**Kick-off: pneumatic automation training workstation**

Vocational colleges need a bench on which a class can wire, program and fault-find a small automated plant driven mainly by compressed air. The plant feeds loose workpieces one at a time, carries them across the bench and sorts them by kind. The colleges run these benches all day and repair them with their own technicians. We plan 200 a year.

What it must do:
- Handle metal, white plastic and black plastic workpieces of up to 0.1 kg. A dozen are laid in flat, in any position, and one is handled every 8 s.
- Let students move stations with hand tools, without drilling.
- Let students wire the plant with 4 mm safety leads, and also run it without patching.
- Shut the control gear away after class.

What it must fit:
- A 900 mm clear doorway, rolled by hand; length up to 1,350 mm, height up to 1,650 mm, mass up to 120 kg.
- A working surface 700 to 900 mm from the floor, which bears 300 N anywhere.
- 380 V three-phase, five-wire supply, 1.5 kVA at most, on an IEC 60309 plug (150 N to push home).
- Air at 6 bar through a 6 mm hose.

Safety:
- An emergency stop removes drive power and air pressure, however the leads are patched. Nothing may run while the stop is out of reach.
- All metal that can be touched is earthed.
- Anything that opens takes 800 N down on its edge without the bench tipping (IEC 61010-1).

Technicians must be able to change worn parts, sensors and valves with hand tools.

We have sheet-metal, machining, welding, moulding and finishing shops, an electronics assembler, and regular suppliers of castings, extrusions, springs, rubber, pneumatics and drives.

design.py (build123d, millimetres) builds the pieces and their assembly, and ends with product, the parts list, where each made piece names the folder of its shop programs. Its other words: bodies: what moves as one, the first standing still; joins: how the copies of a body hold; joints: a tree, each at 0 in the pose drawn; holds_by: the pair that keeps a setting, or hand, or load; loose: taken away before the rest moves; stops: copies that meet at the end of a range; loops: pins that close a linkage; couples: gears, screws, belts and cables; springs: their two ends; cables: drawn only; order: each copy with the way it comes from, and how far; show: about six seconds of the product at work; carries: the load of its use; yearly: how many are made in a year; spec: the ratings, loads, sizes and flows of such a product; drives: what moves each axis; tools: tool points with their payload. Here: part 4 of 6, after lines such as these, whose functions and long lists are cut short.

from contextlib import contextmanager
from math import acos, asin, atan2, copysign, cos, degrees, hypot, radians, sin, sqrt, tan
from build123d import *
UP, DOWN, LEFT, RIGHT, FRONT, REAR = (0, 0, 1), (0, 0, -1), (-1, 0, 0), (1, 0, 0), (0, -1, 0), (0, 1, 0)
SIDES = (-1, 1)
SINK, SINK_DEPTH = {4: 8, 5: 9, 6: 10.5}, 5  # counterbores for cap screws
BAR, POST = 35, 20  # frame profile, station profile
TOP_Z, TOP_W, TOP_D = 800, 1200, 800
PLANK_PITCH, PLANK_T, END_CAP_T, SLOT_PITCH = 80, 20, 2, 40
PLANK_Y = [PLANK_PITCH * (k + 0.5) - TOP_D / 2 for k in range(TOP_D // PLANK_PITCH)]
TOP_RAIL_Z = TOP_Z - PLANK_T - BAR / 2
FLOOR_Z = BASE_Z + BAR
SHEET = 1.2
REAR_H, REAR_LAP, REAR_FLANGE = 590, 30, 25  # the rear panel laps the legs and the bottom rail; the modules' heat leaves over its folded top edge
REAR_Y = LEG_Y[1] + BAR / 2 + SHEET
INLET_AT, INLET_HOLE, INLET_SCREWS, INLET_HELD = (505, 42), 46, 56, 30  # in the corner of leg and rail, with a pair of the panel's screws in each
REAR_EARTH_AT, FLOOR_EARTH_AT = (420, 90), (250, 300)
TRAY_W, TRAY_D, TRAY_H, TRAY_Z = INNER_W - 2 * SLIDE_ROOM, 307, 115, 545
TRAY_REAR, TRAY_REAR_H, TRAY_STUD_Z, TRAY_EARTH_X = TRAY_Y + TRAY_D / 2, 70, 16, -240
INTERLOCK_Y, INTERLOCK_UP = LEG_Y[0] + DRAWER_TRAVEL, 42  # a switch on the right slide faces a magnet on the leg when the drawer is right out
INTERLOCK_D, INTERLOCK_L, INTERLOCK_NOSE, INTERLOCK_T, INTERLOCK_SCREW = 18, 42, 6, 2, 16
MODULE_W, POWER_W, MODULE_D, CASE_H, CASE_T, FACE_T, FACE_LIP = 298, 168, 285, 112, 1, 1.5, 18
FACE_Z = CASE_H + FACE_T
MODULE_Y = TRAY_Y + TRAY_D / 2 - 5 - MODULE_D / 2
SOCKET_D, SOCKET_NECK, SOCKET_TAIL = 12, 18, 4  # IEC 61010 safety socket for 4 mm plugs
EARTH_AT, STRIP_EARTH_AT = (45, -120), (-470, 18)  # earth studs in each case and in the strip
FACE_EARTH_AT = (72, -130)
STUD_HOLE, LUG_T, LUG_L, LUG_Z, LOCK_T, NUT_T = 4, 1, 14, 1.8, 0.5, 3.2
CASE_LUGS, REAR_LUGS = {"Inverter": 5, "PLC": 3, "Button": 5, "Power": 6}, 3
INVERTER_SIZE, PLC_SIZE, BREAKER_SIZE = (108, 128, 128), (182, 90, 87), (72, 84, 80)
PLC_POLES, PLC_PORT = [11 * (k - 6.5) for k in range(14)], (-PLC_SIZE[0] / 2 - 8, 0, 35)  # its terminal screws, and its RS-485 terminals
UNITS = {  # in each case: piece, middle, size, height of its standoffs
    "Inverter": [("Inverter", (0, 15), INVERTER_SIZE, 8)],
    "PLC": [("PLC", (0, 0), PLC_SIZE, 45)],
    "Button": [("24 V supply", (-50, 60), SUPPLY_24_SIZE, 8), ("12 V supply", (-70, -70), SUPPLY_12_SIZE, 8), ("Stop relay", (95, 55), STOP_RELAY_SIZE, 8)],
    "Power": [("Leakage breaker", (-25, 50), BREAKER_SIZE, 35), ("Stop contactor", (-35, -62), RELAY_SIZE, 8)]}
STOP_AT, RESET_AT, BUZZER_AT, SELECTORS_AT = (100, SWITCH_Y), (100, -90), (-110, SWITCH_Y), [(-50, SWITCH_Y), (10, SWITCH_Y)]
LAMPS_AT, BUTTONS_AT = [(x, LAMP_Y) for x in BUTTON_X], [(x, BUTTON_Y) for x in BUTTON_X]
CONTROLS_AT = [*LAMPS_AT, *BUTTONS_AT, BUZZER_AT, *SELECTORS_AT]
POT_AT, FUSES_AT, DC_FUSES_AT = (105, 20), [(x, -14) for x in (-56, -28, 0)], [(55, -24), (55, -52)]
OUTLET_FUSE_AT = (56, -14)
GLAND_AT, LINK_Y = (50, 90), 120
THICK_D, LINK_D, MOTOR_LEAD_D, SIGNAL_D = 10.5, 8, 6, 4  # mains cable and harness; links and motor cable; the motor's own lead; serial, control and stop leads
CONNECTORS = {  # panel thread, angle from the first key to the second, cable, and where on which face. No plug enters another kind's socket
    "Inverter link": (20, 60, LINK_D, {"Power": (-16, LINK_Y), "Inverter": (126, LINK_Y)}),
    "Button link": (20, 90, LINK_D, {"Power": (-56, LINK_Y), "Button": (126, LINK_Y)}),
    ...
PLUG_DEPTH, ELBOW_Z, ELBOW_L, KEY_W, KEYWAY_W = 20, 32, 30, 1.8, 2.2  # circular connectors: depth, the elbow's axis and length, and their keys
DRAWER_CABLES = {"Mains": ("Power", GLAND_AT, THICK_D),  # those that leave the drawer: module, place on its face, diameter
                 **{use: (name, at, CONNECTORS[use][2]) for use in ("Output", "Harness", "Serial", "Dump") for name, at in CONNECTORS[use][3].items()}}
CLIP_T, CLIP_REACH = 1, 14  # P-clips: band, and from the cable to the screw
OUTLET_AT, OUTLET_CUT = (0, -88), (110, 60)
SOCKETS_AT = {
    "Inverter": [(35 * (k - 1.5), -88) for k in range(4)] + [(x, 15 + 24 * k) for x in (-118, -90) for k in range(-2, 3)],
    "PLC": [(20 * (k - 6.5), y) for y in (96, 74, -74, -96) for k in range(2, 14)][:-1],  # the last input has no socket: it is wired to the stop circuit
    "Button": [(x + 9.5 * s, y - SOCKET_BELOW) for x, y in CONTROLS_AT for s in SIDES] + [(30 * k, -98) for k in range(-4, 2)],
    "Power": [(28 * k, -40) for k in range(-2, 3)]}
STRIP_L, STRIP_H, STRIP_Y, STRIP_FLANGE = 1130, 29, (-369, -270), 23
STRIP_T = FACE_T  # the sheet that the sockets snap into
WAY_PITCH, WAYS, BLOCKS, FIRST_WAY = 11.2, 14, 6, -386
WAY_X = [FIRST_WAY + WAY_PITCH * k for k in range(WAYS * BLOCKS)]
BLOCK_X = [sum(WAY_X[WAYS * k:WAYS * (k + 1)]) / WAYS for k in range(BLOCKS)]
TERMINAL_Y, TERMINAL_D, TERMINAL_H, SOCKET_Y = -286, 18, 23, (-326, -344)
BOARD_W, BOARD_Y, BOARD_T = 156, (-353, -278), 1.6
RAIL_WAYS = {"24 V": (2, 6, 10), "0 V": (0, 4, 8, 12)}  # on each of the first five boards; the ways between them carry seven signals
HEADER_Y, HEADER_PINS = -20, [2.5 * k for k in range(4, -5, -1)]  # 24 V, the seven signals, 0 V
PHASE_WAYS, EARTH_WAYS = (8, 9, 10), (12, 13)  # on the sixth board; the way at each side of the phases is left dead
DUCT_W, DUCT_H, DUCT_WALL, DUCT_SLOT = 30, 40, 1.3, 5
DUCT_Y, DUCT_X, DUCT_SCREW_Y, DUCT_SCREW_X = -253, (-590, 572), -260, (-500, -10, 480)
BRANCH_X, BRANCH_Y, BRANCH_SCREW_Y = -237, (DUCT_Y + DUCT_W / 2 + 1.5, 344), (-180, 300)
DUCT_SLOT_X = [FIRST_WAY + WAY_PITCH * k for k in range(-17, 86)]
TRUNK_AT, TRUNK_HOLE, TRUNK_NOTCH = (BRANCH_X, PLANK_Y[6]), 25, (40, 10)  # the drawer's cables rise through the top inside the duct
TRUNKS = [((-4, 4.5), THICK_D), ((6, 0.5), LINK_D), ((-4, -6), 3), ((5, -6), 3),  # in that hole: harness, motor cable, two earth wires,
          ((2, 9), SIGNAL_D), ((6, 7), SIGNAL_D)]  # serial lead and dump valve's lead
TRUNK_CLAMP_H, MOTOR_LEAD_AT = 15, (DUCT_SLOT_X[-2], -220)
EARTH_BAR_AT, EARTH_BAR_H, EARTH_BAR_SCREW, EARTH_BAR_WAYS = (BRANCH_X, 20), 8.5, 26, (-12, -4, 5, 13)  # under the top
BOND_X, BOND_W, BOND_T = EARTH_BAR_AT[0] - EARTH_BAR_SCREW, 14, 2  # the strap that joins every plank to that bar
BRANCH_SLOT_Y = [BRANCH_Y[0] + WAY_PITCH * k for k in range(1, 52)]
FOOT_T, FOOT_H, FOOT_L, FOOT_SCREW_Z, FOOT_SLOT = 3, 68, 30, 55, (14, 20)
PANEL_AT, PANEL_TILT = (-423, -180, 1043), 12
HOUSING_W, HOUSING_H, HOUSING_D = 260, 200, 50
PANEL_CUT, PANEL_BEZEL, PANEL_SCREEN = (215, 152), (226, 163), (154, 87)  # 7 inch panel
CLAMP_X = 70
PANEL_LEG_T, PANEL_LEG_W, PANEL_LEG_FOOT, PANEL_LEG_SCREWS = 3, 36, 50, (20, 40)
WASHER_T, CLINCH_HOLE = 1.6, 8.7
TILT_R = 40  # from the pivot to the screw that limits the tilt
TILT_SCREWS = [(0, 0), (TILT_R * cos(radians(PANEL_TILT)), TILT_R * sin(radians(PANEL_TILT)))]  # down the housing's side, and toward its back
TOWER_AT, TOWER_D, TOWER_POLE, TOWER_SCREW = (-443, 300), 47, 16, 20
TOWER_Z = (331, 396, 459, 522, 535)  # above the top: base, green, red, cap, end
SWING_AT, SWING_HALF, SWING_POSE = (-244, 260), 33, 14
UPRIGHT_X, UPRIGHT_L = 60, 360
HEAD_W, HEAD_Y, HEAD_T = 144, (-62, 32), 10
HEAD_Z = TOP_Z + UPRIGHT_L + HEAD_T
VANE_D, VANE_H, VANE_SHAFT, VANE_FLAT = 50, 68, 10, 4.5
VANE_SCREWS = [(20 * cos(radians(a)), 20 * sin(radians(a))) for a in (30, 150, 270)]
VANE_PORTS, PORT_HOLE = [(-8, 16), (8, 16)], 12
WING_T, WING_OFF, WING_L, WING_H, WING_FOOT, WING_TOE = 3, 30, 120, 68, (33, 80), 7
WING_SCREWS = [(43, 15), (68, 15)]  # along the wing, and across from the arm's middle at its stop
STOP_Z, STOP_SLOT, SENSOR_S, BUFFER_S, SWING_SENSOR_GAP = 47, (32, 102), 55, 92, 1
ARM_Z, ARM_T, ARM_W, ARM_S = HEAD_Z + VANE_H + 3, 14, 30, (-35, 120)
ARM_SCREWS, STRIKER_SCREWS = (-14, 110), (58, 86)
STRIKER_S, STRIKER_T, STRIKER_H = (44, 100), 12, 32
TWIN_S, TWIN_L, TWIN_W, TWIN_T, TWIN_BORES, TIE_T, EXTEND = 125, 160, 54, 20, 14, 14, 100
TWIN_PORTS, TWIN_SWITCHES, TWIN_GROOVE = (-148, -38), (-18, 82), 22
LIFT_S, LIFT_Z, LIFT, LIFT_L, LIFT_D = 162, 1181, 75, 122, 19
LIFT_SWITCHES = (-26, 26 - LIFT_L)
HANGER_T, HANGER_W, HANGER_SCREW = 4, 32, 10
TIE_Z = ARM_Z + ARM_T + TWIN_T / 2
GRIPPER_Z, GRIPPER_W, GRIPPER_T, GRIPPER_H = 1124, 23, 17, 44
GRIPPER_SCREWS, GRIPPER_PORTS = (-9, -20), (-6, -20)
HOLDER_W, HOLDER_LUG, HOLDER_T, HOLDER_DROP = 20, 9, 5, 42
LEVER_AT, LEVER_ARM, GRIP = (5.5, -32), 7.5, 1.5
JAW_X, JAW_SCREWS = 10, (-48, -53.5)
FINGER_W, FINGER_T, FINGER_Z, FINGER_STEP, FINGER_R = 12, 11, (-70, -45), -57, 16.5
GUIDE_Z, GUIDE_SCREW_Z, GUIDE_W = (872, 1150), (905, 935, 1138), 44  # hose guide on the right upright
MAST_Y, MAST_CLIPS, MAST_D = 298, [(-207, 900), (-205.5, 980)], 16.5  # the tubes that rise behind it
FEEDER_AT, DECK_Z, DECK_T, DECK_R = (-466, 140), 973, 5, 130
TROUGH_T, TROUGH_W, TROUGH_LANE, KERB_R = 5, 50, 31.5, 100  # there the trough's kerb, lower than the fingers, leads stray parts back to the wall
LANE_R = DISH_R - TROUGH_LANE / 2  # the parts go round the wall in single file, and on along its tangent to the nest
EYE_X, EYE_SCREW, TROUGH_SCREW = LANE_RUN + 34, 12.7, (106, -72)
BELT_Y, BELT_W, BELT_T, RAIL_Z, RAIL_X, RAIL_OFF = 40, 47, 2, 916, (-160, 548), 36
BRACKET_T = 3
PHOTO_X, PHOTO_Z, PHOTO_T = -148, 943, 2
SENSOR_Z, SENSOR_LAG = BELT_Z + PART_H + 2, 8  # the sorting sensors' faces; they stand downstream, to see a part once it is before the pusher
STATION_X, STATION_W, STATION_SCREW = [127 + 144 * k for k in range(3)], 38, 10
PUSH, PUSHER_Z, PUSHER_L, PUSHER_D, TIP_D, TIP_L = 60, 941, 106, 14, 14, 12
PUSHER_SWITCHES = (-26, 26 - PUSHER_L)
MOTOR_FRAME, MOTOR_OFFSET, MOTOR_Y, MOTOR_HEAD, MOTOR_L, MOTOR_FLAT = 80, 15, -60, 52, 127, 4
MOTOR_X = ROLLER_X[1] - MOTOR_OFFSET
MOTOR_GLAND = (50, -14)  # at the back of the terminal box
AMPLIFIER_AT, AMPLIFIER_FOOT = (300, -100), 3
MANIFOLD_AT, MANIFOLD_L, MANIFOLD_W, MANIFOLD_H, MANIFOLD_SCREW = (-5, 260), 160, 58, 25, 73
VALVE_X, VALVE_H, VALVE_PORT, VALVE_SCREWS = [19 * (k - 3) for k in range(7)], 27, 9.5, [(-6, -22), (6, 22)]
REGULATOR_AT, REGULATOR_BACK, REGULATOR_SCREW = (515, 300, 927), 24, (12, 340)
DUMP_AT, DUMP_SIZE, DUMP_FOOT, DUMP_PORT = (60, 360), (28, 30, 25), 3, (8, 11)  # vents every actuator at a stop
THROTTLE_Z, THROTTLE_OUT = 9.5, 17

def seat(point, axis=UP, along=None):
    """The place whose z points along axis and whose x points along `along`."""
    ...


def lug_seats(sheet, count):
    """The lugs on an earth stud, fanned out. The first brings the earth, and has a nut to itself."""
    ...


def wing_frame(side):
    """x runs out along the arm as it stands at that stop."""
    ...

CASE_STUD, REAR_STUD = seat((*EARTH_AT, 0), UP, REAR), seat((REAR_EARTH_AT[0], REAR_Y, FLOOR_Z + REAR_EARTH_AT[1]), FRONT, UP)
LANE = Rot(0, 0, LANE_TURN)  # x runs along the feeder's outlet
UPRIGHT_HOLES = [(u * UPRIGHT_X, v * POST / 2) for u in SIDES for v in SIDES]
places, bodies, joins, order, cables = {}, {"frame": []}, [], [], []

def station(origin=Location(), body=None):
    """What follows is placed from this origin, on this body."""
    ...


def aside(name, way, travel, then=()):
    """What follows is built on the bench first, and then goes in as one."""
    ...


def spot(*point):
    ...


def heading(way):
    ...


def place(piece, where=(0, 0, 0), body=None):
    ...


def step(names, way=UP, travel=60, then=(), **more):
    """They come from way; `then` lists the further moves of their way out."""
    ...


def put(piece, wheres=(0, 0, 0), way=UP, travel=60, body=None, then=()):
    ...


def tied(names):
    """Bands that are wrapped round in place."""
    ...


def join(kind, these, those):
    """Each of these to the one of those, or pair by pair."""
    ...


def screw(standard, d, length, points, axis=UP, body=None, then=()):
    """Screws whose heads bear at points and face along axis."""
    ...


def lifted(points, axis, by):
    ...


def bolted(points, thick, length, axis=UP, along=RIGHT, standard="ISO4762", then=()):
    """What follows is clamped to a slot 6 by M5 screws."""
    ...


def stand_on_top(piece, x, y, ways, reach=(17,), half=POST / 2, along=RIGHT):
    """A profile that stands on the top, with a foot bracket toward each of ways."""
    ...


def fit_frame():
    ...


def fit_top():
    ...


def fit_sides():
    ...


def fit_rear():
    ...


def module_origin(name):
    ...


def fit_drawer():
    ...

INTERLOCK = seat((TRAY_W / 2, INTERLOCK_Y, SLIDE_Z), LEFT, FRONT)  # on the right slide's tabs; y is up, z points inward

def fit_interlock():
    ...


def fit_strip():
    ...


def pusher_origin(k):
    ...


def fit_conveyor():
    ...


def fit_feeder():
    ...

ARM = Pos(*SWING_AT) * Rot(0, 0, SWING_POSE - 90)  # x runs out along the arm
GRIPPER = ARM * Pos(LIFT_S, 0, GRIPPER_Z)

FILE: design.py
def fit_manipulator():
    x, y = SWING_AT
    for s in SIDES:
        stand_on_top("Upright", x + s * UPRIGHT_X, y, [FRONT, REAR], (FOOT_SLOT[1],), POST, REAR)
    with bolted([(x + UPRIGHT_X + POST / 2, y + POST / 2, z) for z in GUIDE_SCREW_Z], BRACKET_T, 8, RIGHT, UP):
        guide = put("Hose guide", (x + UPRIGHT_X, y, GUIDE_Z[0]), RIGHT, 50)
    spare = (x - UPRIGHT_X - POST / 2, y + POST / 2, GUIDE_SCREW_Z[-1])  # the left upright has the guide's top screw too
    with bolted([spare], 1, 6, LEFT, UP):
        put("Washer M5", seat(spare, LEFT), LEFT, 10)
    join("glue", put("Hose clip", [(across, MAST_Y, z) for across, z in MAST_CLIPS], REAR, 20), guide)
    with station(Pos(x, y, HEAD_Z)):
        with aside("head", UP, 50):
            put("Head plate")
            step([place("Swing actuator"), place("Swing rotor", Rot(0, 0, SWING_POSE - 90), "arm")])
            screw("ISO4762", 4, 16, [(*p, -HEAD_T) for p in VANE_SCREWS], DOWN)
            put("Straight throttle", [seat((*p, 0), DOWN) for p in VANE_PORTS], DOWN, 20)
        screw("ISO4762", 5, 16, [(*p, -SINK_DEPTH) for p in UPRIGHT_HOLES])
        for s, wing in zip(SIDES, ("Left stop wing", "Right stop wing")):
            with station(wing_frame(s)):
                put(wing, way=UP, travel=80)
                on_wing = [(along, s * across, WING_T) for along, across in WING_SCREWS]
                put("Lock washer M4", on_wing, UP, 10)  # their teeth earth the wing to the head plate
                screw("ISO4762", 4, 12, lifted(on_wing, UP, LOCK_T))
                out = (0, s, 0)
                for piece, along, gap in (("Swing sensor", SENSOR_S, SWING_SENSOR_GAP), ("Buffer", BUFFER_S, 0)):
                    put(piece, seat((along, s * (STRIKER_T / 2 + gap), STOP_Z), out), out, 30)
                    put("Thin nut M8x1", seat((along, s * (WING_OFF + WING_T), STOP_Z), out), out, 30)
                    put("Thin nut M8x1", seat((along, s * (WING_OFF - 4), STOP_Z), out), (0, -s, 0), 25)
    with station(ARM, "arm"):
        with aside("arm", UP, 60):
            put("Swing arm", (0, 0, ARM_Z))
            put("Striker", (0, 0, ARM_Z), DOWN)
            screw("ISO4762", 4, 40, [(s, 0, ARM_Z - STRIKER_H) for s in STRIKER_SCREWS], DOWN)
        screw("ISO4026", 5, 10, [(0, VANE_FLAT + 10, ARM_Z + ARM_T / 2)], REAR)
        twin = (TWIN_S, 0, TIE_Z)
        case, _ = step([place("Twin cylinder", twin), place("Twin rods", twin, "slide")])
        join("clamp", put("Twin switch", [(s, TWIN_GROOVE, TIE_Z + TWIN_T / 2 - 2) for s in TWIN_SWITCHES], UP, 10), [case])
        screw("ISO4762", 4, 25, [(s, 0, TIE_Z + TWIN_T / 2 - 4) for s in ARM_SCREWS])
        put("Throttle", [seat((TWIN_S + s, -TWIN_GROOVE, TIE_Z + TWIN_T / 2), UP, REAR) for s in TWIN_PORTS], UP, 10)
    with station(ARM, "slide"):
        put("Lift bracket", (LIFT_S, 0, LIFT_Z), RIGHT)
        screw("ISO4762", 4, 10, [(TWIN_S + TIE_T + HANGER_T, s * HANGER_SCREW, TIE_Z) for s in SIDES], RIGHT)
        with station(seat((LIFT_S, 0, LIFT_Z), DOWN)):
            tube, _ = step([place("Lift cylinder"), place("Lift rod", body="lift")], DOWN, 70)
            join("clamp", tied([place("Lift switch", Pos(0, 0, z) * Rot(0, 0, -90)) for z in LIFT_SWITCHES]), [tube])
            put("Thin nut M10x1", (0, 0, HANGER_T), UP, 60)
            put("Throttle", [seat((0, LIFT_D / 2, z), REAR, DOWN) for z in (-6, 6 - LIFT_L)], REAR, 10)
    with station(GRIPPER, "lift"):
        put("Thin nut M5", (0, 0, HOLDER_LUG), DOWN, 15)
        put("Gripper holder", way=DOWN, travel=15)
        with aside("gripper", LEFT, 30):
            unit = [place("Gripper body"), place("Gripper piston", body="grip piston"), place("Gripper switch", seat((-GRIPPER_W / 2, 0, -14), LEFT, UP))]
            for k, turn in enumerate((Rot(0, 0, 0), Rot(0, 0, 180))):
                unit += [place("Gripper lever", turn * Pos(LEVER_AT[0], 0, LEVER_AT[1]), f"lever {k + 1}"), place("Gripper jaw", turn, f"jaw {k + 1}")]
            step(unit)
            put("Straight throttle", [seat((0, -GRIPPER_T / 2, z), FRONT) for z in GRIPPER_PORTS], FRONT, 10)
            for k, turn in enumerate((Rot(0, 0, 0), Rot(0, 0, 180))):
                with station(turn, f"jaw {k + 1}"):
                    put("Finger", way=RIGHT, travel=15)
                    screw("ISO4762", 2.5, 16, [(JAW_X + FINGER_T, 0, z) for z in JAW_SCREWS], RIGHT)
                    lever, jaw, pivot = f"lever {k + 1}", f"jaw {k + 1}", (LEVER_AT[0], 0, LEVER_AT[1])
                    joints.append({"name": lever, "type": "hinge", "on": "lift", "moves": lever, "at": spot(*pivot), "axis": heading(REAR), "range": [0, 16]})
                    joints.append({"name": jaw, "type": "slide", "on": "lift", "moves": jaw, "at": spot(6, 0, -40), "axis": heading(LEFT), "range": [0, 2]})
                    loops.append({"between": [lever, "grip piston"], "type": "slot", "at": spot(0, 2.5, LEVER_AT[1]), "axis": heading(REAR), "along": heading(RIGHT)})
                    loops.append({"between": [jaw, lever], "type": "slot", "at": spot(LEVER_AT[0], 2.5, LEVER_AT[1] - LEVER_ARM), "axis": heading(REAR), "along": UP})
        screw("ISO4762", 3, 10, [(GRIPPER_W / 2 + HOLDER_T, 0, z) for z in GRIPPER_SCREWS], RIGHT)


def fit_air():
    with station(Pos(*MANIFOLD_AT, TOP_Z)):
        with bolted([(s * MANIFOLD_SCREW, 0, 0) for s in SIDES], MANIFOLD_H, 30):
            put("Manifold")
        put("Supply fitting G1/8", seat((MANIFOLD_L / 2, -15, 11), RIGHT), RIGHT, 12)
        put("Silencer", seat((MANIFOLD_L / 2, 15, 11), RIGHT), RIGHT, 12)
        for k, x in enumerate(VALVE_X):
            kind = "Double" if k < 4 else "Single"
            step([place(f"{kind} valve", (x, 0, MANIFOLD_H)), *(place(f"{kind} valve coil", Pos(x, 0, MANIFOLD_H) * Rot(0, 0, turn)) for turn in ((180, 0) if k < 4 else (180,)))])
        screw("ISO4762", 3, 35, [(x + dx, y, MANIFOLD_H + VALVE_H) for x in VALVE_X for dx, y in VALVE_SCREWS])
        put("Valve fitting", [(x, s * VALVE_PORT, MANIFOLD_H + VALVE_H) for x in VALVE_X for s in SIDES], UP, 12)
    with station(Pos(*DUMP_AT, TOP_Z)):
        with bolted([(0, s * SLOT_PITCH / 2, 0) for s in SIDES], DUMP_FOOT, 8):
            step([place("Dump valve"), place("Dump valve coil")])
        put("Supply fitting G1/8", [seat((DUMP_SIZE[0] / 2, s * DUMP_PORT[0], DUMP_PORT[1]), RIGHT, UP) for s in SIDES], RIGHT, 12)
        put("Silencer", (0, 0, DUMP_SIZE[2]), UP, 12)
    x, y, z = REGULATOR_AT
    with bolted([(x + s * REGULATOR_SCREW[0], REGULATOR_SCREW[1], TOP_Z) for s in SIDES], BRACKET_T, 8):
        with aside("regulator", UP, 30):
            put("Regulator bracket", (x, y, TOP_Z))
            step([place(piece, REGULATOR_AT) for piece in ("Regulator", "Regulator knob", "Regulator bowl")], DOWN, 70)
            put("Ring nut M30", (x, y, z + 20 + BRACKET_T), UP, 60)
            put("Gauge", seat((x, y - 20, z), FRONT), FRONT, 15)
            for s in SIDES:
                put("Supply fitting G1/4", seat((x + 20 * s, y, z), (s, 0, 0)), (s, 0, 0), 15)


PANEL = Pos(*PANEL_AT) * Rot(90 - PANEL_TILT, 0, 0) * Pos(0, 0, HOUSING_D / 2)  # on the housing's face, z toward the user


def fit_panel_and_light():
    with bolted([(TOWER_AT[0] + s * TOWER_SCREW, TOWER_AT[1], TOP_Z) for s in SIDES], 5, 10), station(Pos(*TOWER_AT, TOP_Z)):
        base, green, red, cap, _ = TOWER_Z
        tiers = (("pole", 0), ("base", base), ("ring", green - 2), ("green", green + 2), ("ring", red - 2), ("red", red + 2), ("cap", cap - 2))
        step([place(f"Tower {part}", (0, 0, z)) for part, z in tiers])
    x, y, z = PANEL_AT
    for s in SIDES:
        outside = x + s * (HOUSING_W / 2 + WASHER_T + PANEL_LEG_T)
        feet = [(outside - s * d, y, TOP_Z) for d in PANEL_LEG_SCREWS]
        with bolted(feet, PANEL_LEG_T + LOCK_T + 1, 10):
            put("Panel leg", seat((outside, y, TOP_Z), UP, (-s, 0, 0)))
            put("Lock washer M5", lifted(feet, UP, PANEL_LEG_T), UP, 10)  # their teeth earth the leg to the top
            put("Washer M5", lifted(feet, UP, PANEL_LEG_T + LOCK_T), UP, 10)
    with station(PANEL, "panel"), aside("touch panel", UP, 90):
        housing = put("Panel housing", Rot(180, 0, 0))
        for s in SIDES:
            nuts = [seat((s * (HOUSING_W / 2 - SHEET), -down, -HOUSING_D / 2 - back), (-s, 0, 0)) for down, back in TILT_SCREWS]
            join("press", put("Clinch nut", nuts, (-s, 0, 0), 10), housing)
        case, *glass = step([place(piece) for piece in ("Touch panel", "Touch foil", "Touch screen")], UP, 50)
        join("glue", glass, [case])
        for v in SIDES:
            edge = v * (PANEL_CUT[1] / 2 - 0.5)
            put("Panel clamp", [Pos(u * CLAMP_X, edge, -14) * Rot(0, 0, 90 - 90 * v) for u in SIDES], (0, v, 0), 6, then=[(0, 0, -60)])
            screw("ISO4762", 4, 20, [(u * CLAMP_X, edge + 6 * v, -20 - SHEET) for u in SIDES], DOWN)
    for s in SIDES:
        outside = x + s * (HOUSING_W / 2 + WASHER_T + PANEL_LEG_T)
        put("Washer M6", seat((x + s * HOUSING_W / 2, y, z), (s, 0, 0)), UP, 120)
        put("Lock washer M6", seat((outside, y, z), (s, 0, 0)), (s, 0, 0), 14, "panel")  # its teeth earth the housing to the leg
        screw("ISO4762", 6, 12, [(outside + s * LOCK_T, y, z)], (s, 0, 0), "panel")
        put("Washer M6", seat((x + s * HOUSING_W / 2, y, z - TILT_R), (s, 0, 0)), FRONT, 60, "panel")
        tilt_screws.extend(screw("ISO7380", 6, 12, [(outside, y, z - TILT_R)], (s, 0, 0), "panel"))


joints, loops, tilt_screws = [], [], []
for fit in (fit_frame, fit_top, fit_sides, fit_drawer, fit_interlock, fit_strip, fit_rear, fit_conveyor, fit_feeder, fit_manipulator, fit_air, fit_panel_and_light):
    fit()


# ---------------------------------------------------------------- tubes and cables

TUBE, LEAD, PATCH_D, TAIL_D = 4, 3, 3.6, 5
CORE, CONTROL_CORE, MAINS_CORE = 1.4, 2, 3  # 0.25 mm2 for signals, 0.75 mm2 for 24 V rails and the belt motor, 1.5 mm2 for mains and earth
BLUE_TUBE, BLACK_LEAD, EARTH = "#1c48b8 plastic", "black rubber", "#9ac020 plastic"
RED, BLACK, GREY_SHEATH = "red plastic", "black plastic", "grey plastic"


def marked(route):
    """A route's corners as (body, point, largest radius). A body's name stands before the corners that move with it."""
    corners, body = [], "frame"
    for item in route:
        if isinstance(item, str):
            body = item
        else:
            x, y, z, *radius = item
            corners.append((body, Vector(x, y, z), radius))
    return corners


def rounded(route):
    """Where the arcs that round a route's corners begin and end: (body, point, direction)."""
    corners = marked(route)
    legs = [b[1] - a[1] for a, b in zip(corners, corners[1:])]
    slopes = [0, *(tan(radians(a.get_angle(b)) / 2) + 1e-6 for a, b in zip(legs, legs[1:])), 0]
    radii = [1e6, *(radius[0] if radius else 1e6 for _, _, radius in corners[1:-1]), 1e6]
    for k, leg in enumerate(legs):
        share = leg.length / (slopes[k] + slopes[k + 1] + 1e-6)
        radii[k:k + 2] = [min(r, share) for r in radii[k:k + 2]]
    through = []
    for k, leg in enumerate(legs):
        way = leg.normalized()
        start, end = corners[k][1] + way * (radii[k] * slopes[k]), corners[k + 1][1] - way * (radii[k + 1] * slopes[k + 1])
        both = [(corners[k][0], start, way), (corners[k + 1][0], end, way)]
        if corners[k][0] == corners[k + 1][0]:  # between two bodies it hangs free
            through += both if (end - start).length > 1 else [both[k == len(legs) - 1]]
    return through


def cable(d, finish, *route):
    cables.append({"d": d, "finish": finish, "through": [[body, [round(v, 2) for v in point], [round(v, 4) for v in way]] for body, point, way in rounded(route)]})


def lane(spine, u, v, count=None, side=RIGHT):
    """The route of one cable in a bundle, u to the side of its spine and v above it, for the first `count` corners."""
    corners = marked(spine)
    ways = [(b[1] - a[1]).normalized() for a, b in zip(corners, corners[1:])]
    over = Vector(side).cross(ways[0]).normalized()
    offset, route = ways[0].cross(over) * u + over * v, []
    for (body, point, radius), before, after in zip(corners[:count], [ways[0], *ways], [*ways, ways[-1]]):
        mitre = before + after
        offset -= before * (offset.dot(mitre) / before.dot(mitre))
        route += [body, (*(point + offset), *radius)]
        offset -= after * offset.dot(after)
    return route


def backward(route):
    return [item for body, point, radius in marked(route)[::-1] for item in (body, (*point, *radius))]


def on(origin, *points):
    return [(*(origin * Pos(*p[:3])).position, *p[3:]) for p in points]


def from_lug(lug):
    """A wire's first two corners: in a lug's barrel, and straight out of it."""
    return on(lug, (LUG_L - 3, 0, LUG_Z), (LUG_L + 10, 0, LUG_Z))


def coil(x, y, z, radii, rise, start=0):
    """Corners of a cable that is wound anticlockwise, a sixth of a turn for each radius."""
    return [(x + r / cos(radians(30)) * cos(radians(start + 60 * k)), y + r / cos(radians(30)) * sin(radians(start + 60 * k)), z + rise * k / 6) for k, r in enumerate(radii)]


def tie(stations, piece="Cable tie"):
    """Cable ties round a bundle."""
    tied([place(piece, Plane(point, z_dir=way).location, body) for body, point, way in stations])


ENTRY_Z = TOP_Z + STRIP_H + 4  # the terminals' wire entries
BEND = 3.2 * LEAD
strip_leads = []


def ways(signal, *rails):
    """A signal's way on the strip, and the nearest way of each rail on its board."""
    board, own = divmod(2 * signal + 1, WAYS)
    return [WAYS * board + way for way in (own, *(min(RAIL_WAYS[rail], key=lambda other: abs(other - own)) for rail in rails))]


def to_strip(route, ends, finish=BLACK_LEAD, d=LEAD):
    """A lead that has reached the main duct runs along it; its sheath ends there, and its cores go to a terminal each."""
    n, last = len(strip_leads), marked(route)[-1][1]
    strip_leads.append(ends)
    x, y, z = last.X, DUCT_Y + 3 - LEAD * (n % 4), TOP_Z + 17 + LEAD * (n // 4 % 5) if last.Y > DUCT_Y + 40 else last.Z
    first = min((WAY_X[way] for way in ends), key=lambda at: abs(at - x))
    ahead, near = 1 if first > x else -1, abs(first - x) < 30
    sheath = [(x, y + 26, ENTRY_Z)] if near else [(x, y, z, BEND), *[(first - 60 * ahead, y, z, 30)] * (abs(first - x) > 90), (first - 12 * ahead, y, ENTRY_Z - 2)]
    if len(ends) > 1:
        cable(d, finish, *route, *sheath)
    for way in ends:
        end = WAY_X[way]
        turn = [(end, y)] if not near else [(x, y), (end, y)] if abs(end - x) > 12 else [(x, y + 18), (end, y - 2)]
        core = [*((*p, ENTRY_Z, 6) for p in turn), (end, TERMINAL_Y + 3, ENTRY_Z)]
        if len(ends) > 1:
            cable(CORE, BLACK if way % 2 else "brown plastic" if way % WAYS in RAIL_WAYS["24 V"] else "blue plastic", sheath[-1], *core)
        else:
            cable(d, finish, *route, *sheath, *core)


def into_branch(side, y, tier):
    """Through the branch duct's slot nearest to y, and on toward the main duct."""
    slot_y, z = min(BRANCH_SLOT_Y, key=lambda at: abs(at - y)), ENTRY_Z - LEAD * tier
    x = BRANCH_X + LEAD * (len(strip_leads) % 5 - 2)
    return ["frame", (BRANCH_X + side * (DUCT_W / 2 + 13), slot_y, z, BEND), (x, slot_y, z, BEND), (x, min(slot_y - 40, -140), z, 60)]


def into_main(x, tier):
    """Up to the main duct's rear slot nearest to x."""
    return ["frame", (min(DUCT_SLOT_X, key=lambda at: abs(at - x)), DUCT_Y + DUCT_W / 2 + 22, TOP_Z + 13 + 4 * tier, 25)]


def valve_port(k, side):
    x, y, z = MANIFOLD_AT[0] + VALVE_X[k], MANIFOLD_AT[1] + side * VALVE_PORT, TOP_Z + MANIFOLD_H + VALVE_H
    return [(x, y, z + 5), (x, y, z + 82 + 2 * k + 4 * side)]


MAST = [(-32, 185, 915), (-36, 145, 812), (-208, 150, 812, 28), (-208, MAST_Y, 812, 40), (-204, MAST_Y, 1040)]
ARCH = [(-228, 308, 1135), (-240, 322, 1270), "arm", (-252, 285, 1365), (-282, 225, 1478), "slide", (-238, 145, 1452),
        *on(ARM, (168, 0, 1385), (188, -6, 1305), (226, -24, 1247), (262, -44, 1224), (240, -80, 1196))]  # the last loop is the slack for the lift
MAST_LEADS = [(-208, 228, 870), (-222, 246, 975), (-229, 252, 1050), (-229, 280, 1095)]
ROW = [(-5, 190, 925), (-22, 130, 832), (-26, 40, 826), (40, -66, 900), (95, -134, 957), (STATION_X[2], -134, 957)]
ROW_LEADS = [(STATION_X[2] + 30, -134, 945), (100, -134, 945), (47, -112, 912), (15, -132, 872), (0, -170, 828)]
ROW_TIES = [(200, 2), (250, 4), (335, 4)]
GRID = [(u * (TUBE + 0.1), v * (TUBE + 0.1)) for v in (0, 1, -1) for u in (0, -1, 1)]


def run_tubes():
    top, twin_y, lift_y = TIE_Z + TWIN_T / 2 + THROTTLE_Z, THROTTLE_OUT - TWIN_GROOVE, -LIFT_D / 2 - THROTTLE_Z
    ends = [[(SWING_AT[0] + x, MAST_Y, HEAD_Z - 95), *((SWING_AT[0] + x, SWING_AT[1] + y, z) for z in (HEAD_Z - 65, HEAD_Z - 21))] for x, y in VANE_PORTS]
    ends += [[*lane(ARCH, u, -2, 2), "arm", *on(ARM, (-58, u + 8, top + 36), (TWIN_S + s, twin_y + 14, top + 36), (TWIN_S + s, twin_y + 14, top, 13), (TWIN_S + s, twin_y - 11, top))] for s, u in zip(TWIN_PORTS, (-6, 6))]
    ends += [[*lane(ARCH, -2, -4, 6), *on(ARM, (LIFT_S, lift_y, LIFT_Z + LIFT_L + 40), (LIFT_S, lift_y, LIFT_Z + LIFT_L))],
             [*lane(ARCH, 2, -4, 7), *on(ARM, (LIFT_S + 16, lift_y, LIFT_Z + 80), (LIFT_S, lift_y, LIFT_Z + 52), (LIFT_S, lift_y, LIFT_Z + 12))]]
    ends += [[*lane(ARCH, u, 0), "lift", *on(GRIPPER, (0, y, z, 22), (0, -GRIPPER_T / 2 - 21, z))] for z, u, y in zip(GRIPPER_PORTS, (-2, 2), (-74, -84))]
    for n, end in enumerate(ends):
        cable(TUBE, BLUE_TUBE, *valve_port(n // 2, SIDES[n % 2]), *lane(MAST, *GRID[n]), *end)
    for n in range(6):
        k, y = n // 2, (-6, 6 - PUSHER_L)[n % 2]
        *spine, (_, row_y, row_z) = lane(ROW, *GRID[(0, 1, 2, 3, 4, 5)[n]])
        spine = spine[:-3] if k == 0 else [*spine, (STATION_X[k] - (34, 62)[n % 2], row_y, row_z, 14)]
        cable(TUBE, BLUE_TUBE, *valve_port(4 + k, SIDES[n % 2]), *spine, *on(pusher_origin(k), (34, PUSHER_D / 2 + THROTTLE_Z, y, 14), (THROTTLE_OUT - 11, PUSHER_D / 2 + THROTTLE_Z, y)))
    x, y, z = REGULATOR_AT
    inlet = (MANIFOLD_AT[0] + MANIFOLD_L / 2 + 7, MANIFOLD_AT[1] - 15, TOP_Z + 11)
    out, feed = [(DUMP_AT[0] + DUMP_SIZE[0] / 2 + 7, DUMP_AT[1] + s * DUMP_PORT[0], TOP_Z + DUMP_PORT[1]) for s in SIDES]
    cable(6, BLUE_TUBE, (x - 35, y, z), (405, y, z), (425, 238, 935), (525, 235, 912), (580, 222, 870), (550, 235, 804), (300, *inlet[1:], 80), (190, *feed[1:], 60), feed)
    cable(6, BLUE_TUBE, out, (150, *out[1:], 40), (150, *inlet[1:], 40), inlet)
    (_, foot, way), *_ = rounded(ARCH)
    tie([("frame", foot + way * 30, way)], "Mast cable tie")
    tie([rounded(ARCH)[k] for k in (2, 4, 5, 6, 8, 9, 10)])
    tie([rounded(MAST_LEADS)[2], rounded(ROW_LEADS)[4]])
    tie([*rounded(lane(ROW, 0, TUBE / 2))[3:5], *(("frame", (x, *lane(ROW, 0, v)[-1][1:]), RIGHT) for x, v in ROW_TIES)])


def run_leads():
    to_strip(["panel", *on(PANEL, (-22, -47, -39), (-22, -47, -85)), "frame", (-445, -120, 812), *into_main(-445, 0)], ways(0, *RAIL_WAYS)[1:])
    to_strip([(TOWER_AT[0], TOWER_AT[1] + 3, TOP_Z + 14), (TOWER_AT[0], 336, TOP_Z + 14), (-330, 336, TOP_Z + 4), *into_branch(-1, 335, 3)], ways(2, "0 V") + ways(3))
    for s, way, colour in zip(SIDES, ways(4, "0 V"), (RED, "white plastic")):
        x, y = FEEDER_AT[0] + 12.5 * s, FEEDER_AT[1] - 7
        to_strip([(x, y, DECK_Z - DECK_T - 62), (x, y, 840), (-400, 100 + 3 * s, 826), (-310, 70 + 3 * s, 812), *into_branch(-1, 66, 3 - s)], [way], colour, CONTROL_CORE)
    eye = on(Pos(*FEEDER_AT, DECK_Z + TROUGH_T + 5.5) * LANE * Pos(EYE_X, -LANE_R), (0, -14, 0), (0, -78, 0, 14), (0, -74, -162))
    to_strip([*eye, *into_branch(-1, -24, 4)], ways(5, *RAIL_WAYS))

    to_strip([(PHOTO_X - 48, BELT_Y, PHOTO_Z), (PHOTO_X - 68, BELT_Y, PHOTO_Z), *into_branch(1, 77, 2)], ways(6, *RAIL_WAYS))
    top = TIE_Z + TWIN_T / 2 + 0.5
    arm_leads = [[*on(Pos(*SWING_AT, HEAD_Z + STOP_Z) * wing_frame(s), (SENSOR_S, s * 48, 0), (SENSOR_S, s * 66, 0), (-22, s * 54, -8)), *lane(ARCH, 6 * s, 5, 1)] for s in SIDES]
    arm_leads += [["arm", *on(ARM, (s + 10 * way, TWIN_GROOVE, top + 1), (s + 24 * way, TWIN_GROOVE, top + 1), (s + 24 * way, TWIN_GROOVE, top + 46), (-52, 8, top + 52)), *backward(lane(ARCH, 6 * way, 2, 2))]
                  for s, way in zip(TWIN_SWITCHES, (1, -1))]
    low, high = (LIFT_Z - z + 10 for z in LIFT_SWITCHES)
    arm_leads += [["slide", *on(ARM, (LIFT_S, 12, low), (LIFT_S, 12, low + 16), (LIFT_S, 19, low + 36), (LIFT_S, 19, high + 40)), *backward(lane(ARCH, 3, 3.6, 6))],
                  ["slide", *on(ARM, (LIFT_S, 12, high), (LIFT_S, 13, high + 45)), *backward(lane(ARCH, -3, 3.6, 6))],
                  ["lift", *on(GRIPPER, (-13.5, 0, -4), (-13.5, 0, 16), (-8, -66, 12)), *backward(lane(ARCH, 0, 3.6))]]
    for n, route in enumerate(arm_leads):
        u, v = GRID[n]
        to_strip([*route, *backward(lane(MAST_LEADS, 0.75 * u, 0.75 * v)), *into_branch(1, 222 + WAY_PITCH * (n % 2), n // 2)], ways(7 + n, *(RAIL_WAYS if n < 2 else ["24 V"])))

    coils = [(x, -1) for x in VALVE_X] + [(x, 1) for x in VALVE_X[:4]]
    for n, (x, s) in enumerate(coils):
        x, y, z = MANIFOLD_AT[0] + x, MANIFOLD_AT[1] + s * 72, TOP_Z + MANIFOLD_H + 40
        run_y = y + s * (14 + LEAD * (n % 4))
        to_strip([(x, y, z), (x, run_y, z, BEND), (x - 8, run_y, ENTRY_Z - LEAD * (n // 4 % 2), 14), *into_branch(1, run_y, n % 4)], ways(14 + n, "0 V"))

    def along_row(n, x):
        u, v = GRID[n]
        _, (_, y, z), *rest = lane(ROW_LEADS, 0.75 * u, 0.75 * v, side=REAR)
        return [(x, y, z, 14), *rest, *into_main(-5 + WAY_PITCH * (n % 2), n // 2)]

    for n in range(6):
        k, z = n // 2, PUSHER_SWITCHES[n % 2]
        to_strip([*on(pusher_origin(k), (-9, 0, z - 10), (-9, 0, z - 22), *[(-17, -3, z - 40)] * (n % 2 == 0)), *along_row(n, STATION_X[k] + 17 - 8 * (n % 2))], ways(26 + n, "24 V"))
    head, (inductive, fibre, capacitive) = SENSOR_Z, [x + SENSOR_LAG for x in STATION_X]
    to_strip([(inductive, BELT_Y, head + 71), (inductive, BELT_Y, 1046), (118, 18, 1040), (126, -16, 992), (142, -62, 972), (150, -112, 950), *along_row(6, 146)], ways(32, *RAIL_WAYS), "#c4c4bc plastic")
    to_strip([(capacitive, BELT_Y, head + 49), (capacitive, BELT_Y, 1020), (385, 25, 1012), (355, -15, 990), (322, -80, 972), *along_row(7, 300)], ways(33, *RAIL_WAYS))
    to_strip([(AMPLIFIER_AT[0] + 34, AMPLIFIER_AT[1] - 21, TOP_Z + 6), (AMPLIFIER_AT[0] + 34, -160, TOP_Z + 6), *into_main(AMPLIFIER_AT[0] + 10, 0)], ways(34, *RAIL_WAYS))
    for s, loop in zip(SIDES, ([(284, -144, 962), (278, -146, 860), (318, -170, 816)], [(334, -142, 968), (374, -144, 915), (352, -172, 826)])):
        x, y = AMPLIFIER_AT[0] + 34 + 4 * s, AMPLIFIER_AT[1] - 21
        cable(2.2, BLACK_LEAD, (fibre + s, BELT_Y, head + 33), (fibre + s, BELT_Y, 1004), (297 + s, -18, 984), (312 + s, -95, 974), *loop, (x, y - 24, TOP_Z + 18), (x, y, TOP_Z + 18))  # the fibres
    cable(9, BLACK_LEAD, (fibre + 3, 32, 997), (297, -18, 986), (311, -88, 975))  # spiral wrap
    cable(10, BLACK_LEAD, (402, 32, 1015), (378, 16, 1008), (355, -15, 990), (324, -76, 974))
    (x, y), gland = MOTOR_LEAD_AT, Vector(MOTOR_X + MOTOR_GLAND[0], MOTOR_Y - MOTOR_HEAD - 5, RAIL_Z + MOTOR_GLAND[1])
    low, run_y = TOP_Z + CLIP_T + MOTOR_LEAD_D / 2, DUCT_Y - 3
    end = (x - 20, run_y, low + 1)
    cable(MOTOR_LEAD_D, BLACK_LEAD, gland, gland + (0, 22, 0), (x, gland.Y + 22, low, 22), (x, y - 10, low, 30), (x, *end[1:], 3 * MOTOR_LEAD_D), end)
    for way, colour in zip((*PHASE_WAYS, EARTH_WAYS[0]), (BLACK, BLACK, BLACK, EARTH)):  # U, V, W and earth
        cable(CONTROL_CORE, colour, end, (end[0] - 9, *end[1:], 6), *motor_terminal(way, run_y, 6))


def motor_terminal(way, y, radius):
    """From the main duct into a terminal of the sixth block."""
    return (WAY_X[way - WAYS], y, ENTRY_Z, radius), (WAY_X[way - WAYS], TERMINAL_Y + 3, ENTRY_Z)

def wire_modules():  # the wires in the modules and the cables between them
    sag = FACE_Z - 45

    def wire(name, d, colour, a, b, level, *via):
        """Up or down from each terminal to one level, and along that past the points `via`. A lug is a list of points."""
        ends = [end if isinstance(end, list) else [end] for end in (a, b)]
        first, second = [end + [(*end[-1][:2], level)] * (end[-1][2] != level) for end in ends]
        cable(d, colour, "drawer", *on(module_origin(name), *[(*p, 3 * d + 0.5) for p in (*first, *((*p, level) for p in via), *second[::-1])]))

    def tail(name, k):
        return (*SOCKETS_AT[name][k], FACE_Z - SOCKET_NECK - SOCKET_TAIL + 1)

    def pins(use):
        """For each socket of a kind: six poles on a circle, then the middle one, which is earth."""
        d, _, _, faces = CONNECTORS[use]
        return [[(x + d / 4 * (k < 6) * cos(radians(60 * k)), y + d / 4 * (k < 6) * sin(radians(60 * k)), FACE_Z - PLUG_DEPTH + 1) for k in range(7)] for x, y in faces.values()]

    def poles(at):
        return [(at[0] + 4 * s, at[1], FACE_Z - 33) for s in SIDES]

    def earths(name, level, *runs):
        """A wire from each lug on the case's stud: the first brings the earth, the last goes to the face."""
        face = [(FACE_EARTH_AT[0], FACE_EARTH_AT[1] + LUG_L + ahead, CASE_H - LUG_Z) for ahead in (-3, 10)]
        for lug, (end, *via) in zip(lug_seats(CASE_T, CASE_LUGS[name]), [*runs, [face]], strict=True):
            wire(name, MAINS_CORE, EARTH, from_lug(CASE_STUD * lug), end, level + 16 * (end is face), *via)

    (to_inverter, inverter_in), (to_button, button_in), (button_out, plc_in), (motor,), (harness,), (serial,), (dump,), (interlock,), control = map(pins, CONNECTORS)

    # Power: mains > breaker > fuses > contactor > inverter link and sockets
    (_, (x, y), (w, d, _), _), (_, relay_at, (relay_w, relay_d, relay_h), _) = UNITS["Power"]
    line, load = [[(x + w / 4 * (k - 1.5), y + s * (d / 2 - 1), 52) for k in range(4)] for s in (1, -1)]
    feed, out = [[(relay_at[0] + relay_w / 4 * (k - 1.5), relay_at[1] + s * relay_d * 0.39, relay_h - 7) for k in range(4)] for s in (1, -1)]
    coil_plus, coil_minus = [(relay_at[0] + relay_w / 2 - 1, relay_at[1] + 12 * s, 24) for s in SIDES]
    fuses, left, right = [poles(at) for at in FUSES_AT], [(-70, 0), (-70, 104)], [(22, -20), (22, 104)]
    for k, end in enumerate(line):
        wire("Power", MAINS_CORE, RED if k < 3 else BLACK, (*GLAND_AT, SHEATH_END), end, 52, (30, 112 - 3 * k), (end[0], 112 - 3 * k))
    for k, (fuse_in, fused) in enumerate(fuses):
        wire("Power", MAINS_CORE, RED, load[k], fuse_in, 52)
        wire("Power", MAINS_CORE, RED, fused, feed[k], 62)
        wire("Power", MAINS_CORE, RED, out[k], tail("Power", k), 78)
        wire("Power", MAINS_CORE, RED, out[k], to_inverter[k], 70 + 3 * k, (22, -70), *right)
    wire("Power", MAINS_CORE, RED, fuses[0][1], to_button[0], 66, *left)
    wire("Power", MAINS_CORE, BLACK, load[3], to_button[1], 52, (load[3][0], -6), (22, -6), (22, 132))
    wire("Power", MAINS_CORE, BLACK, load[3], tail("Power", 3), 52)
    outlet = [(across, OUTLET_AT[1], FACE_Z - 9) for across in (20, 35, -5)]
    fuse_in, fused = poles(OUTLET_FUSE_AT)
    wire("Power", MAINS_CORE, RED, load[2], fuse_in, 52, (load[2][0], -6))
    wire("Power", MAINS_CORE, RED, fused, outlet[0], 68)
    wire("Power", MAINS_CORE, BLACK, load[3], outlet[1], 52)
    earths("Power", 40, [(*GLAND_AT, SHEATH_END)], [tail("Power", 4)], [to_inverter[6], (44, LINK_Y)], [to_button[6], (38, LINK_Y - 10)], [outlet[2]])
    wire("Power", CONTROL_CORE, RED, feed[3], to_button[2], 60, *right)  # the auxiliary contact holds the coil in
    wire("Power", CONTROL_CORE, RED, out[3], to_button[3], 82, (22, -70), *right)
    coil_feed, coil_return = [[end, (end[0] + 12, *end[1:])] for end in (coil_plus, coil_minus)]
    wire("Power", CONTROL_CORE, RED, out[3], interlock[3], 62, (interlock[3][0], out[3][1]))  # the drawer's switch lies in the coil's feed, where no earth fault can bridge it
    wire("Power", CONTROL_CORE, RED, interlock[0], coil_feed, 46, (interlock[0][0], coil_plus[1]))
    wire("Power", CONTROL_CORE, BLACK, coil_return, to_button[4], 46, (20, coil_minus[1]), (20, 132))  # to the stop button's second contact
    wire("Power", CONTROL_CORE, RED, coil_feed, to_button[5], 43, (20, coil_plus[1]), (20, 132))  # to the stop relay, whose coil lies across the contactor's
    for end, pole, colour in ((coil_plus, dump[0], RED), (coil_minus, dump[3], BLACK)):  # the dump valve lies across the coil
        wire("Power", CONTROL_CORE, colour, end, pole, 24, (pole[0], end[1]))

    # Button: the supplies, and the stop circuit
    big, small = [[(middle[0] + size[0] / 2 - 8, middle[1] + 9.5 * k, high + 18) for k in range(-3, 4)] for _, middle, size, high in UNITS["Button"][:2]]  # L, N, earth, 0 V, 0 V, +, +
    _, (x, y), (_, d, h), high = UNITS["Button"][2]
    contacts, relay_coil = [[(x + 10 * (k - 1.5), y + s * (d / 2 - 5), high + h - 7) for k in range(4)] for s in (1, -1)]  # 24 V in and out, 12 V in and out
    (fuse_in, fused), (drive_fuse_in, drive_fused), reset = [poles(at) for at in (*DC_FUSES_AT, RESET_AT)]
    stop = [(STOP_AT[0] + 5 * u, STOP_AT[1] + 5 * v, FACE_Z - 46) for v in SIDES for u in SIDES]
    for k, colour in enumerate((RED, BLACK)):
        for end in (button_in[k], button_out[k], small[k]):
            wire("Button", MAINS_CORE, colour, big[k], end, 44 + 3 * k)
    earths("Button", 50, [button_in[6]], [big[2]], [button_out[6]], [small[2]])
    wire("Button", CONTROL_CORE, EARTH, big[4], big[2], 42)  # 0 V is earthed
    for a, b in ((big[5], fuse_in), (fused, contacts[0]), (contacts[1], button_out[2]), (small[6], contacts[2]), (button_in[5], relay_coil[0]), (big[6], drive_fuse_in), (drive_fused, stop[0]), (stop[1], reset[0]), (stop[1], button_in[2]), (reset[1], button_in[3]), (reset[1], button_out[3])):
        wire("Button", CONTROL_CORE, RED, a, b, 58)
    for a, b in ((button_in[4], stop[3]), (button_in[4], relay_coil[3]), (stop[2], big[3]), (big[4], button_out[4])):
        wire("Button", CONTROL_CORE, BLACK, a, b, 55)
    for k, end in enumerate((contacts[1], big[4], reset[1], big[3], contacts[3], small[4])):  # 24 V, 0 V, switched 24 V, 0 V, 12 V, 0 V
        wire("Button", CONTROL_CORE, (RED, BLACK)[k % 2], tail("Button", 2 * len(CONTROLS_AT) + k), end, 62)
    for n, at in enumerate(CONTROLS_AT):
        for k, end in enumerate(poles(at)):
            wire("Button", CORE, "blue plastic", tail("Button", 2 * n + k), end, sag)

    # PLC: the first two screws of each tier take its supply and commons
    def plc_screw(x, s, outer):
        return [(x, s * y, UNITS["PLC"][0][3] + PLC_SIZE[2] - 26.5 - 8 * outer) for y in (34 + 9 * outer, 60 - 4 * outer)]

    for k, (x, y) in enumerate(SOCKETS_AT["PLC"]):
        wire("PLC", CORE, "blue plastic", tail("PLC", k), plc_screw(PLC_POLES[2 + k % 12], 1 if y > 0 else -1, abs(y) > 80), 82 - 4 * (abs(y) > 80))
    for k, colour in enumerate((RED, BLACK)):
        wire("PLC", MAINS_CORE, colour, plc_in[k], plc_screw(PLC_POLES[k], -1, True), 30 + 3 * k)
    earths("PLC", 38, [plc_in[6], (112, -60)], [plc_screw(PLC_POLES[0], -1, False), (0, -80)])
    for outer in (True, False):  # switched 24 V to the relays' commons
        wire("PLC", CONTROL_CORE, RED, plc_in[3], plc_screw(PLC_POLES[0], 1, outer), 59)
    wire("PLC", CONTROL_CORE, RED, plc_in[3], plc_screw(PLC_POLES[-1], -1, True), 59, (104, -56))  # and to the last input, the stop input
    wire("PLC", CONTROL_CORE, BLACK, plc_in[4], plc_screw(PLC_POLES[1], -1, False), 22)  # 0 V to the inputs' common
    for k, colour in ((2, RED), (4, BLACK)):
        wire("PLC", CONTROL_CORE, colour, plc_in[k], harness[k], 50 + 3 * k, (-110, 70))
    wire("PLC", LINK_D, GREY_SHEATH, harness[6], (1 - PLC_SIZE[0] / 2, harness[6][1], 62), 62)  # the signal cores are not fanned out
    x, y, z = Vector(PLC_PORT) + (3, 7, UNITS["PLC"][0][3])
    wire("PLC", SIGNAL_D, GREY_SHEATH, serial[6], (x, y, z), z, (x - 6, 104), (x, 50))  # RS-485: A, B and ground

    # Inverter
    _, (x, y), (w, d, _), _ = UNITS["Inverter"][0]
    front, rear, side = y - d / 2 + 1, y + d / 2 - 1, w / 2 - 1
    for k in range(3):
        wire("Inverter", MAINS_CORE, RED, inverter_in[k], (40 - 10 * k, rear, 60), 60, (40 - 10 * k, 100 + 4 * k))
        wire("Inverter", MAINS_CORE, BLACK, motor[k], (side, 60 + 6 * k, 56), 56)
        wire("Inverter", MAINS_CORE, BLACK, tail("Inverter", k), (14 * k - 21, front, sag), sag)
    earths("Inverter", 48, [inverter_in[6], (125, -60)], [motor[6], (90, -70)], [tail("Inverter", 3), (40, -62), (66, -62)], [(21, front, 48), (21, -70)])
    for k, (_, y) in enumerate(SOCKETS_AT["Inverter"][4:]):
        wire("Inverter", CORE, "blue plastic", tail("Inverter", 4 + k), (-side, y, sag + 8 * (k > 4)), sag + 8 * (k > 4))
    for y in (POT_AT[1] - 4, POT_AT[1], POT_AT[1] + 4):  # 10 V, wiper and 0 V
        wire("Inverter", CORE, "blue plastic", (POT_AT[0], y, FACE_Z - 33), (side, y, sag), sag)

    def above(name, point, z):
        return on(module_origin(name), (*point, FACE_Z + z))[0]

    def from_plugs(use, back):
        return [[above(name, (x, y + out), ELBOW_Z) for out in (ELBOW_L - 9, back)] for name, (x, y) in CONNECTORS[use][3].items()]

    (plug,), end = from_plugs("Interlock", 55), INTERLOCK_L - INTERLOCK_NOSE
    cable(SIGNAL_D, BLACK_LEAD, "drawer", *plug, *on(INTERLOCK, (0, INTERLOCK_UP, end + 30, 14), (0, INTERLOCK_UP, end - 1)))
    for link, back in (("Button link", 58), ("PLC link", 58), ("Inverter link", 95)):
        a, b = from_plugs(link, back)
        middle = [((a[1][0] + b[1][0]) / 2, a[1][1], a[1][2] - 70)] * (a[1][0] - b[1][0] > MODULE_W)
        cable(LINK_D, GREY_SHEATH, "drawer", a[0], (*a[1], 27), *middle, (*b[1], 27), b[0])
    supplies, start = 2 * len(CONTROLS_AT), 2 * CONTROLS_AT.index(BUTTONS_AT[1])
    # The control cable's poles: 24 V, start button, its signal, forward, reverse and their 0 V. Its plug in the button module bridges the first two.
    shared = {"Button": {0: supplies, 1: start, 2: start + 1, 5: supplies + 3}, "PLC": {2: 35, 3: 0, 4: 1}, "Inverter": {3: 13, 4: 12, 5: 9}}
    for (name, ends), pole in zip(shared.items(), control):
        for k, end in ends.items():
            wire(name, CORE, "blue plastic", pole[k], tail(name, end), sag, *[(110, 60)] * (end == 35))
    legs = [[a, (*b, 13), (*b[:2], b[2] + 28, 13)] for a, b in from_plugs("Control", 48)]
    for leg in (legs[0] + legs[2][::-1], legs[1]):  # the PLC's tail joins the run between the other two
        cable(SIGNAL_D, BLACK_LEAD, "drawer", *leg)


def run_trunks():  # from the drawer to the inlet and the strip, and the fixed earth
    def from_drawer(use):
        """From a module's plug or gland, down through its clip on the tray. From the rear row it first swings out past the clip."""
        name, (x, y), d = DRAWER_CABLES[use]
        behind, radius = TRAY_REAR + CLIP_T + d / 2 - MODULE_Y, 3 * d + 0.2
        start = [(x, y, SHEATH_END), (x, y, FACE_Z + 60, radius)] if use == "Mains" else [(x, y + ELBOW_L - 9, FACE_Z + ELBOW_Z)]
        out, top = y + ELBOW_L + radius + 2, start[-1][2]
        down = [(out, top), (out, CASE_H - 10), (behind, TRAY_REAR_H - 20)] if y == LINK_Y else [(behind, top)]
        return ["drawer", *on(module_origin(name), *start, *[(x, *corner, radius) for corner in down])]

    def risen(k, z, radius):
        """Up through the top, and forward in the branch duct."""
        (u, v), _ = TRUNKS[k]
        return (BRANCH_X + u, TRUNK_AT[1] + v, TOP_Z + z, radius), (BRANCH_X + u, TRUNK_AT[1] - 50, TOP_Z + z)

    def hung(use, k, z, low=SLACK_Z, *via):
        """The loop between the clip and the clamp is the slack for the drawer; it hangs clear above what the bay holds."""
        start, (end, _) = from_drawer(use), risen(k, z, 3 * TRUNKS[k][1])
        return [*start, (*start[-1][:2], low, 70), *via, "frame", (*end[:2], low, 70), end]

    def looped(use, k):
        _, ahead = risen(k, 13, 0)
        return [*hung(use, k, 13), ahead, (ahead[0], 10, TOP_Z + 9.6)]

    def out_of_branch(side, x, y, z):
        """Along the branch duct at x, and out by the slot nearest to y."""
        slot_y = min(BRANCH_SLOT_Y, key=lambda at: abs(at - y))
        return [(across, slot_y, TOP_Z + z, 3 * SIGNAL_D) for across in (BRANCH_X + x, BRANCH_X + side * (DUCT_W / 2 + 13))]

    spare = coil(-377, 64, TOP_Z + 3, [43, 42, 43, 42, 41, 40, 38, 38, 37, 38, 39, 40, 42, 43, 43, 42, 40, 39, 38], 5, 270)
    cable(SIGNAL_D, BLACK_LEAD, *hung("Serial", 4, 19, SLACK_Z - 15), *out_of_branch(-1, 11, 42, 18), *spare[::-1], (-415, -70, TOP_Z + 3), "panel", *on(PANEL, (25, -47, -85), (25, -47, -37)))
    x, y = DUMP_AT
    cable(SIGNAL_D, BLACK_LEAD, *hung("Dump", 5, 13, SLACK_Z + 60, (150, 20, SLACK_Z + 30, 300)), *out_of_branch(1, -2, 335, 13), (x - 200, y - 8, TOP_Z + 3), (x - 130, y, TOP_Z + 3), (x - 75, y, TOP_Z + 34), (x - 49, y, TOP_Z + 34))

    split, floor, y = (BRANCH_X - 4, -186, TOP_Z + 9.6), TOP_Z + TAIL_D / 2 + 0.1, TERMINAL_Y + HEADER_Y
    cable(THICK_D, GREY_SHEATH, *looped("Harness", 0), split)
    for x, across, run in zip(BLOCK_X, (-2, 2, 1, 0, -1), (y - 36, y, y - 20, y - 26, y - 32)):  # it splits into a tail for each board
        lane_x, plug_z = BRANCH_X + (TAIL_D + 0.1) * across, TOP_Z + STRIP_H - SOCKET_NECK - BOARD_T - 3
        aside_x = x - 62 if x < lane_x else x - 100
        cable(TAIL_D, GREY_SHEATH, split, (lane_x, -228, floor + DUCT_WALL), (lane_x, -269, floor + DUCT_WALL), (lane_x, -280, floor), (lane_x, run, floor, 16),
              *[(aside_x, run, floor, 16), (x - 62, y, floor, 16)] * (run != y), (x - 40, y, floor, 20), (x - 20, y, plug_z, 20), (x - 11, y, plug_z))
    y, end = DUCT_Y - 4, WAY_X[PHASE_WAYS[0] - WAYS] - 40
    cable(LINK_D, GREY_SHEATH, *looped("Output", 1), (BRANCH_X + 6, y, TOP_Z + 11, 24), (end, y, TOP_Z + 11))
    for way, colour in zip((*PHASE_WAYS, EARTH_WAYS[1]), (BLACK, BLACK, BLACK, EARTH)):  # each phase shares its clamp with the motor's core
        cable(CONTROL_CORE, colour, (end, y, TOP_Z + 11), *motor_terminal(way, y, 6))

    inlet = (INLET_AT[0], REAR_Y - 27, FLOOR_Z + INLET_AT[1])
    mains = from_drawer("Mains")
    cable(THICK_D, "#d8d8d0 plastic", *mains, (*mains[-1][:2], 520, 120), (425, 5, 340), "frame", (385, 10, 245), (290, 55, 135), (235, 140, 150), (250, 235, 200), (400, 262, 200), (inlet[0], 262, inlet[2], 45), inlet)

    def earth(*route):
        cable(MAINS_CORE, EARTH, *[item if isinstance(item, str) else (*item[:3], 3 * MAINS_CORE) for item in route])

    def bar(k, s):
        return [(EARTH_BAR_AT[0] + EARTH_BAR_WAYS[k], EARTH_BAR_AT[1] + s * y, TOP_Z - PLANK_T - LOCK_T - BOND_T - EARTH_BAR_H / 2) for y in (0, 30)]

    def under_clamp(k):
        x, y, _, _ = risen(k, 6, 0)[0]
        return *bar(k - 1, 1), (x, y - 34, TOP_RAIL_Z - 14), (x, y, TOP_RAIL_Z - 14), *risen(k, 6, 0)

    incoming, rising, falling = [from_lug(REAR_STUD * lug) for lug in lug_seats(SHEET, REAR_LUGS)]  # the rear panel's stud is the star point
    x, y, z = inlet[0] - 14, REAR_Y - 48, inlet[2]
    earth(*incoming, (x - 25, y, incoming[1][2]), (x, y, z), (x, inlet[1], z))
    (x, y), z = FLOOR_EARTH_AT, FLOOR_Z + SHEET + LUG_Z
    earth(*falling, (x, *falling[1][1:]), (x, falling[1][1], z), (x, y + LUG_L - 3, z))
    (x, y, _), end, slot_y, slot_z = rising[1], bar(3, 1)[0], PLANK_Y[-1] - SLOT_PITCH / 2, TOP_Z - PLANK_T + 3
    clear = REAR_Y - REAR_FLANGE - 8
    earth(rising[0], (x, y, 600), (x, clear, 670), (x, clear, 720), (x, slot_y, 750), (x, slot_y, slot_z),  # past the panel's flange, and along a slot under the top to the bar
          (end[0] + 70, slot_y, slot_z), (end[0] + 40, slot_y, end[2]), (end[0] + 20, slot_y, end[2]), (end[0] + 20, end[1] + 60, end[2]), *bar(3, 1)[::-1])
    x, y, end = TRAY_EARTH_X, TRAY_REAR + LUG_Z, bar(0, 1)
    cable(MAINS_CORE, EARTH, "drawer", (x, y, TRAY_Z + TRAY_STUD_Z - LUG_L + 3), (x, y, SLACK_Z, 35), "frame", (*end[1][:2], SLACK_Z, 35), (*end[1], 20), end[0])
    x, y, z = STRIP_EARTH_AT[0] + LUG_L - 3, STRIP_Y[1] - STRIP_T - LUG_Z, TOP_Z + STRIP_EARTH_AT[1]
    low = TOP_Z + DUCT_WALL + MAINS_CORE / 2 + 0.1
    earth(*under_clamp(2), (BRANCH_X - 12, 30, low), (BRANCH_X - 12, -240, low), (BRANCH_X - 16, -255, low), (BRANCH_X - 16, -288, low), (x + 60, -288, low), (x + 20, y, z), (x, y, z))
    y = DUCT_Y + 7
    earth(*under_clamp(3), (BRANCH_X + 11, 30, low), (BRANCH_X + 11, -150, low), (BRANCH_X + 12, y, low + 6), (WAY_X[EARTH_WAYS[0] - WAYS] - 50, y, low + 6), *motor_terminal(EARTH_WAYS[0], y, 0))  # shares its clamp with the motor's earth core
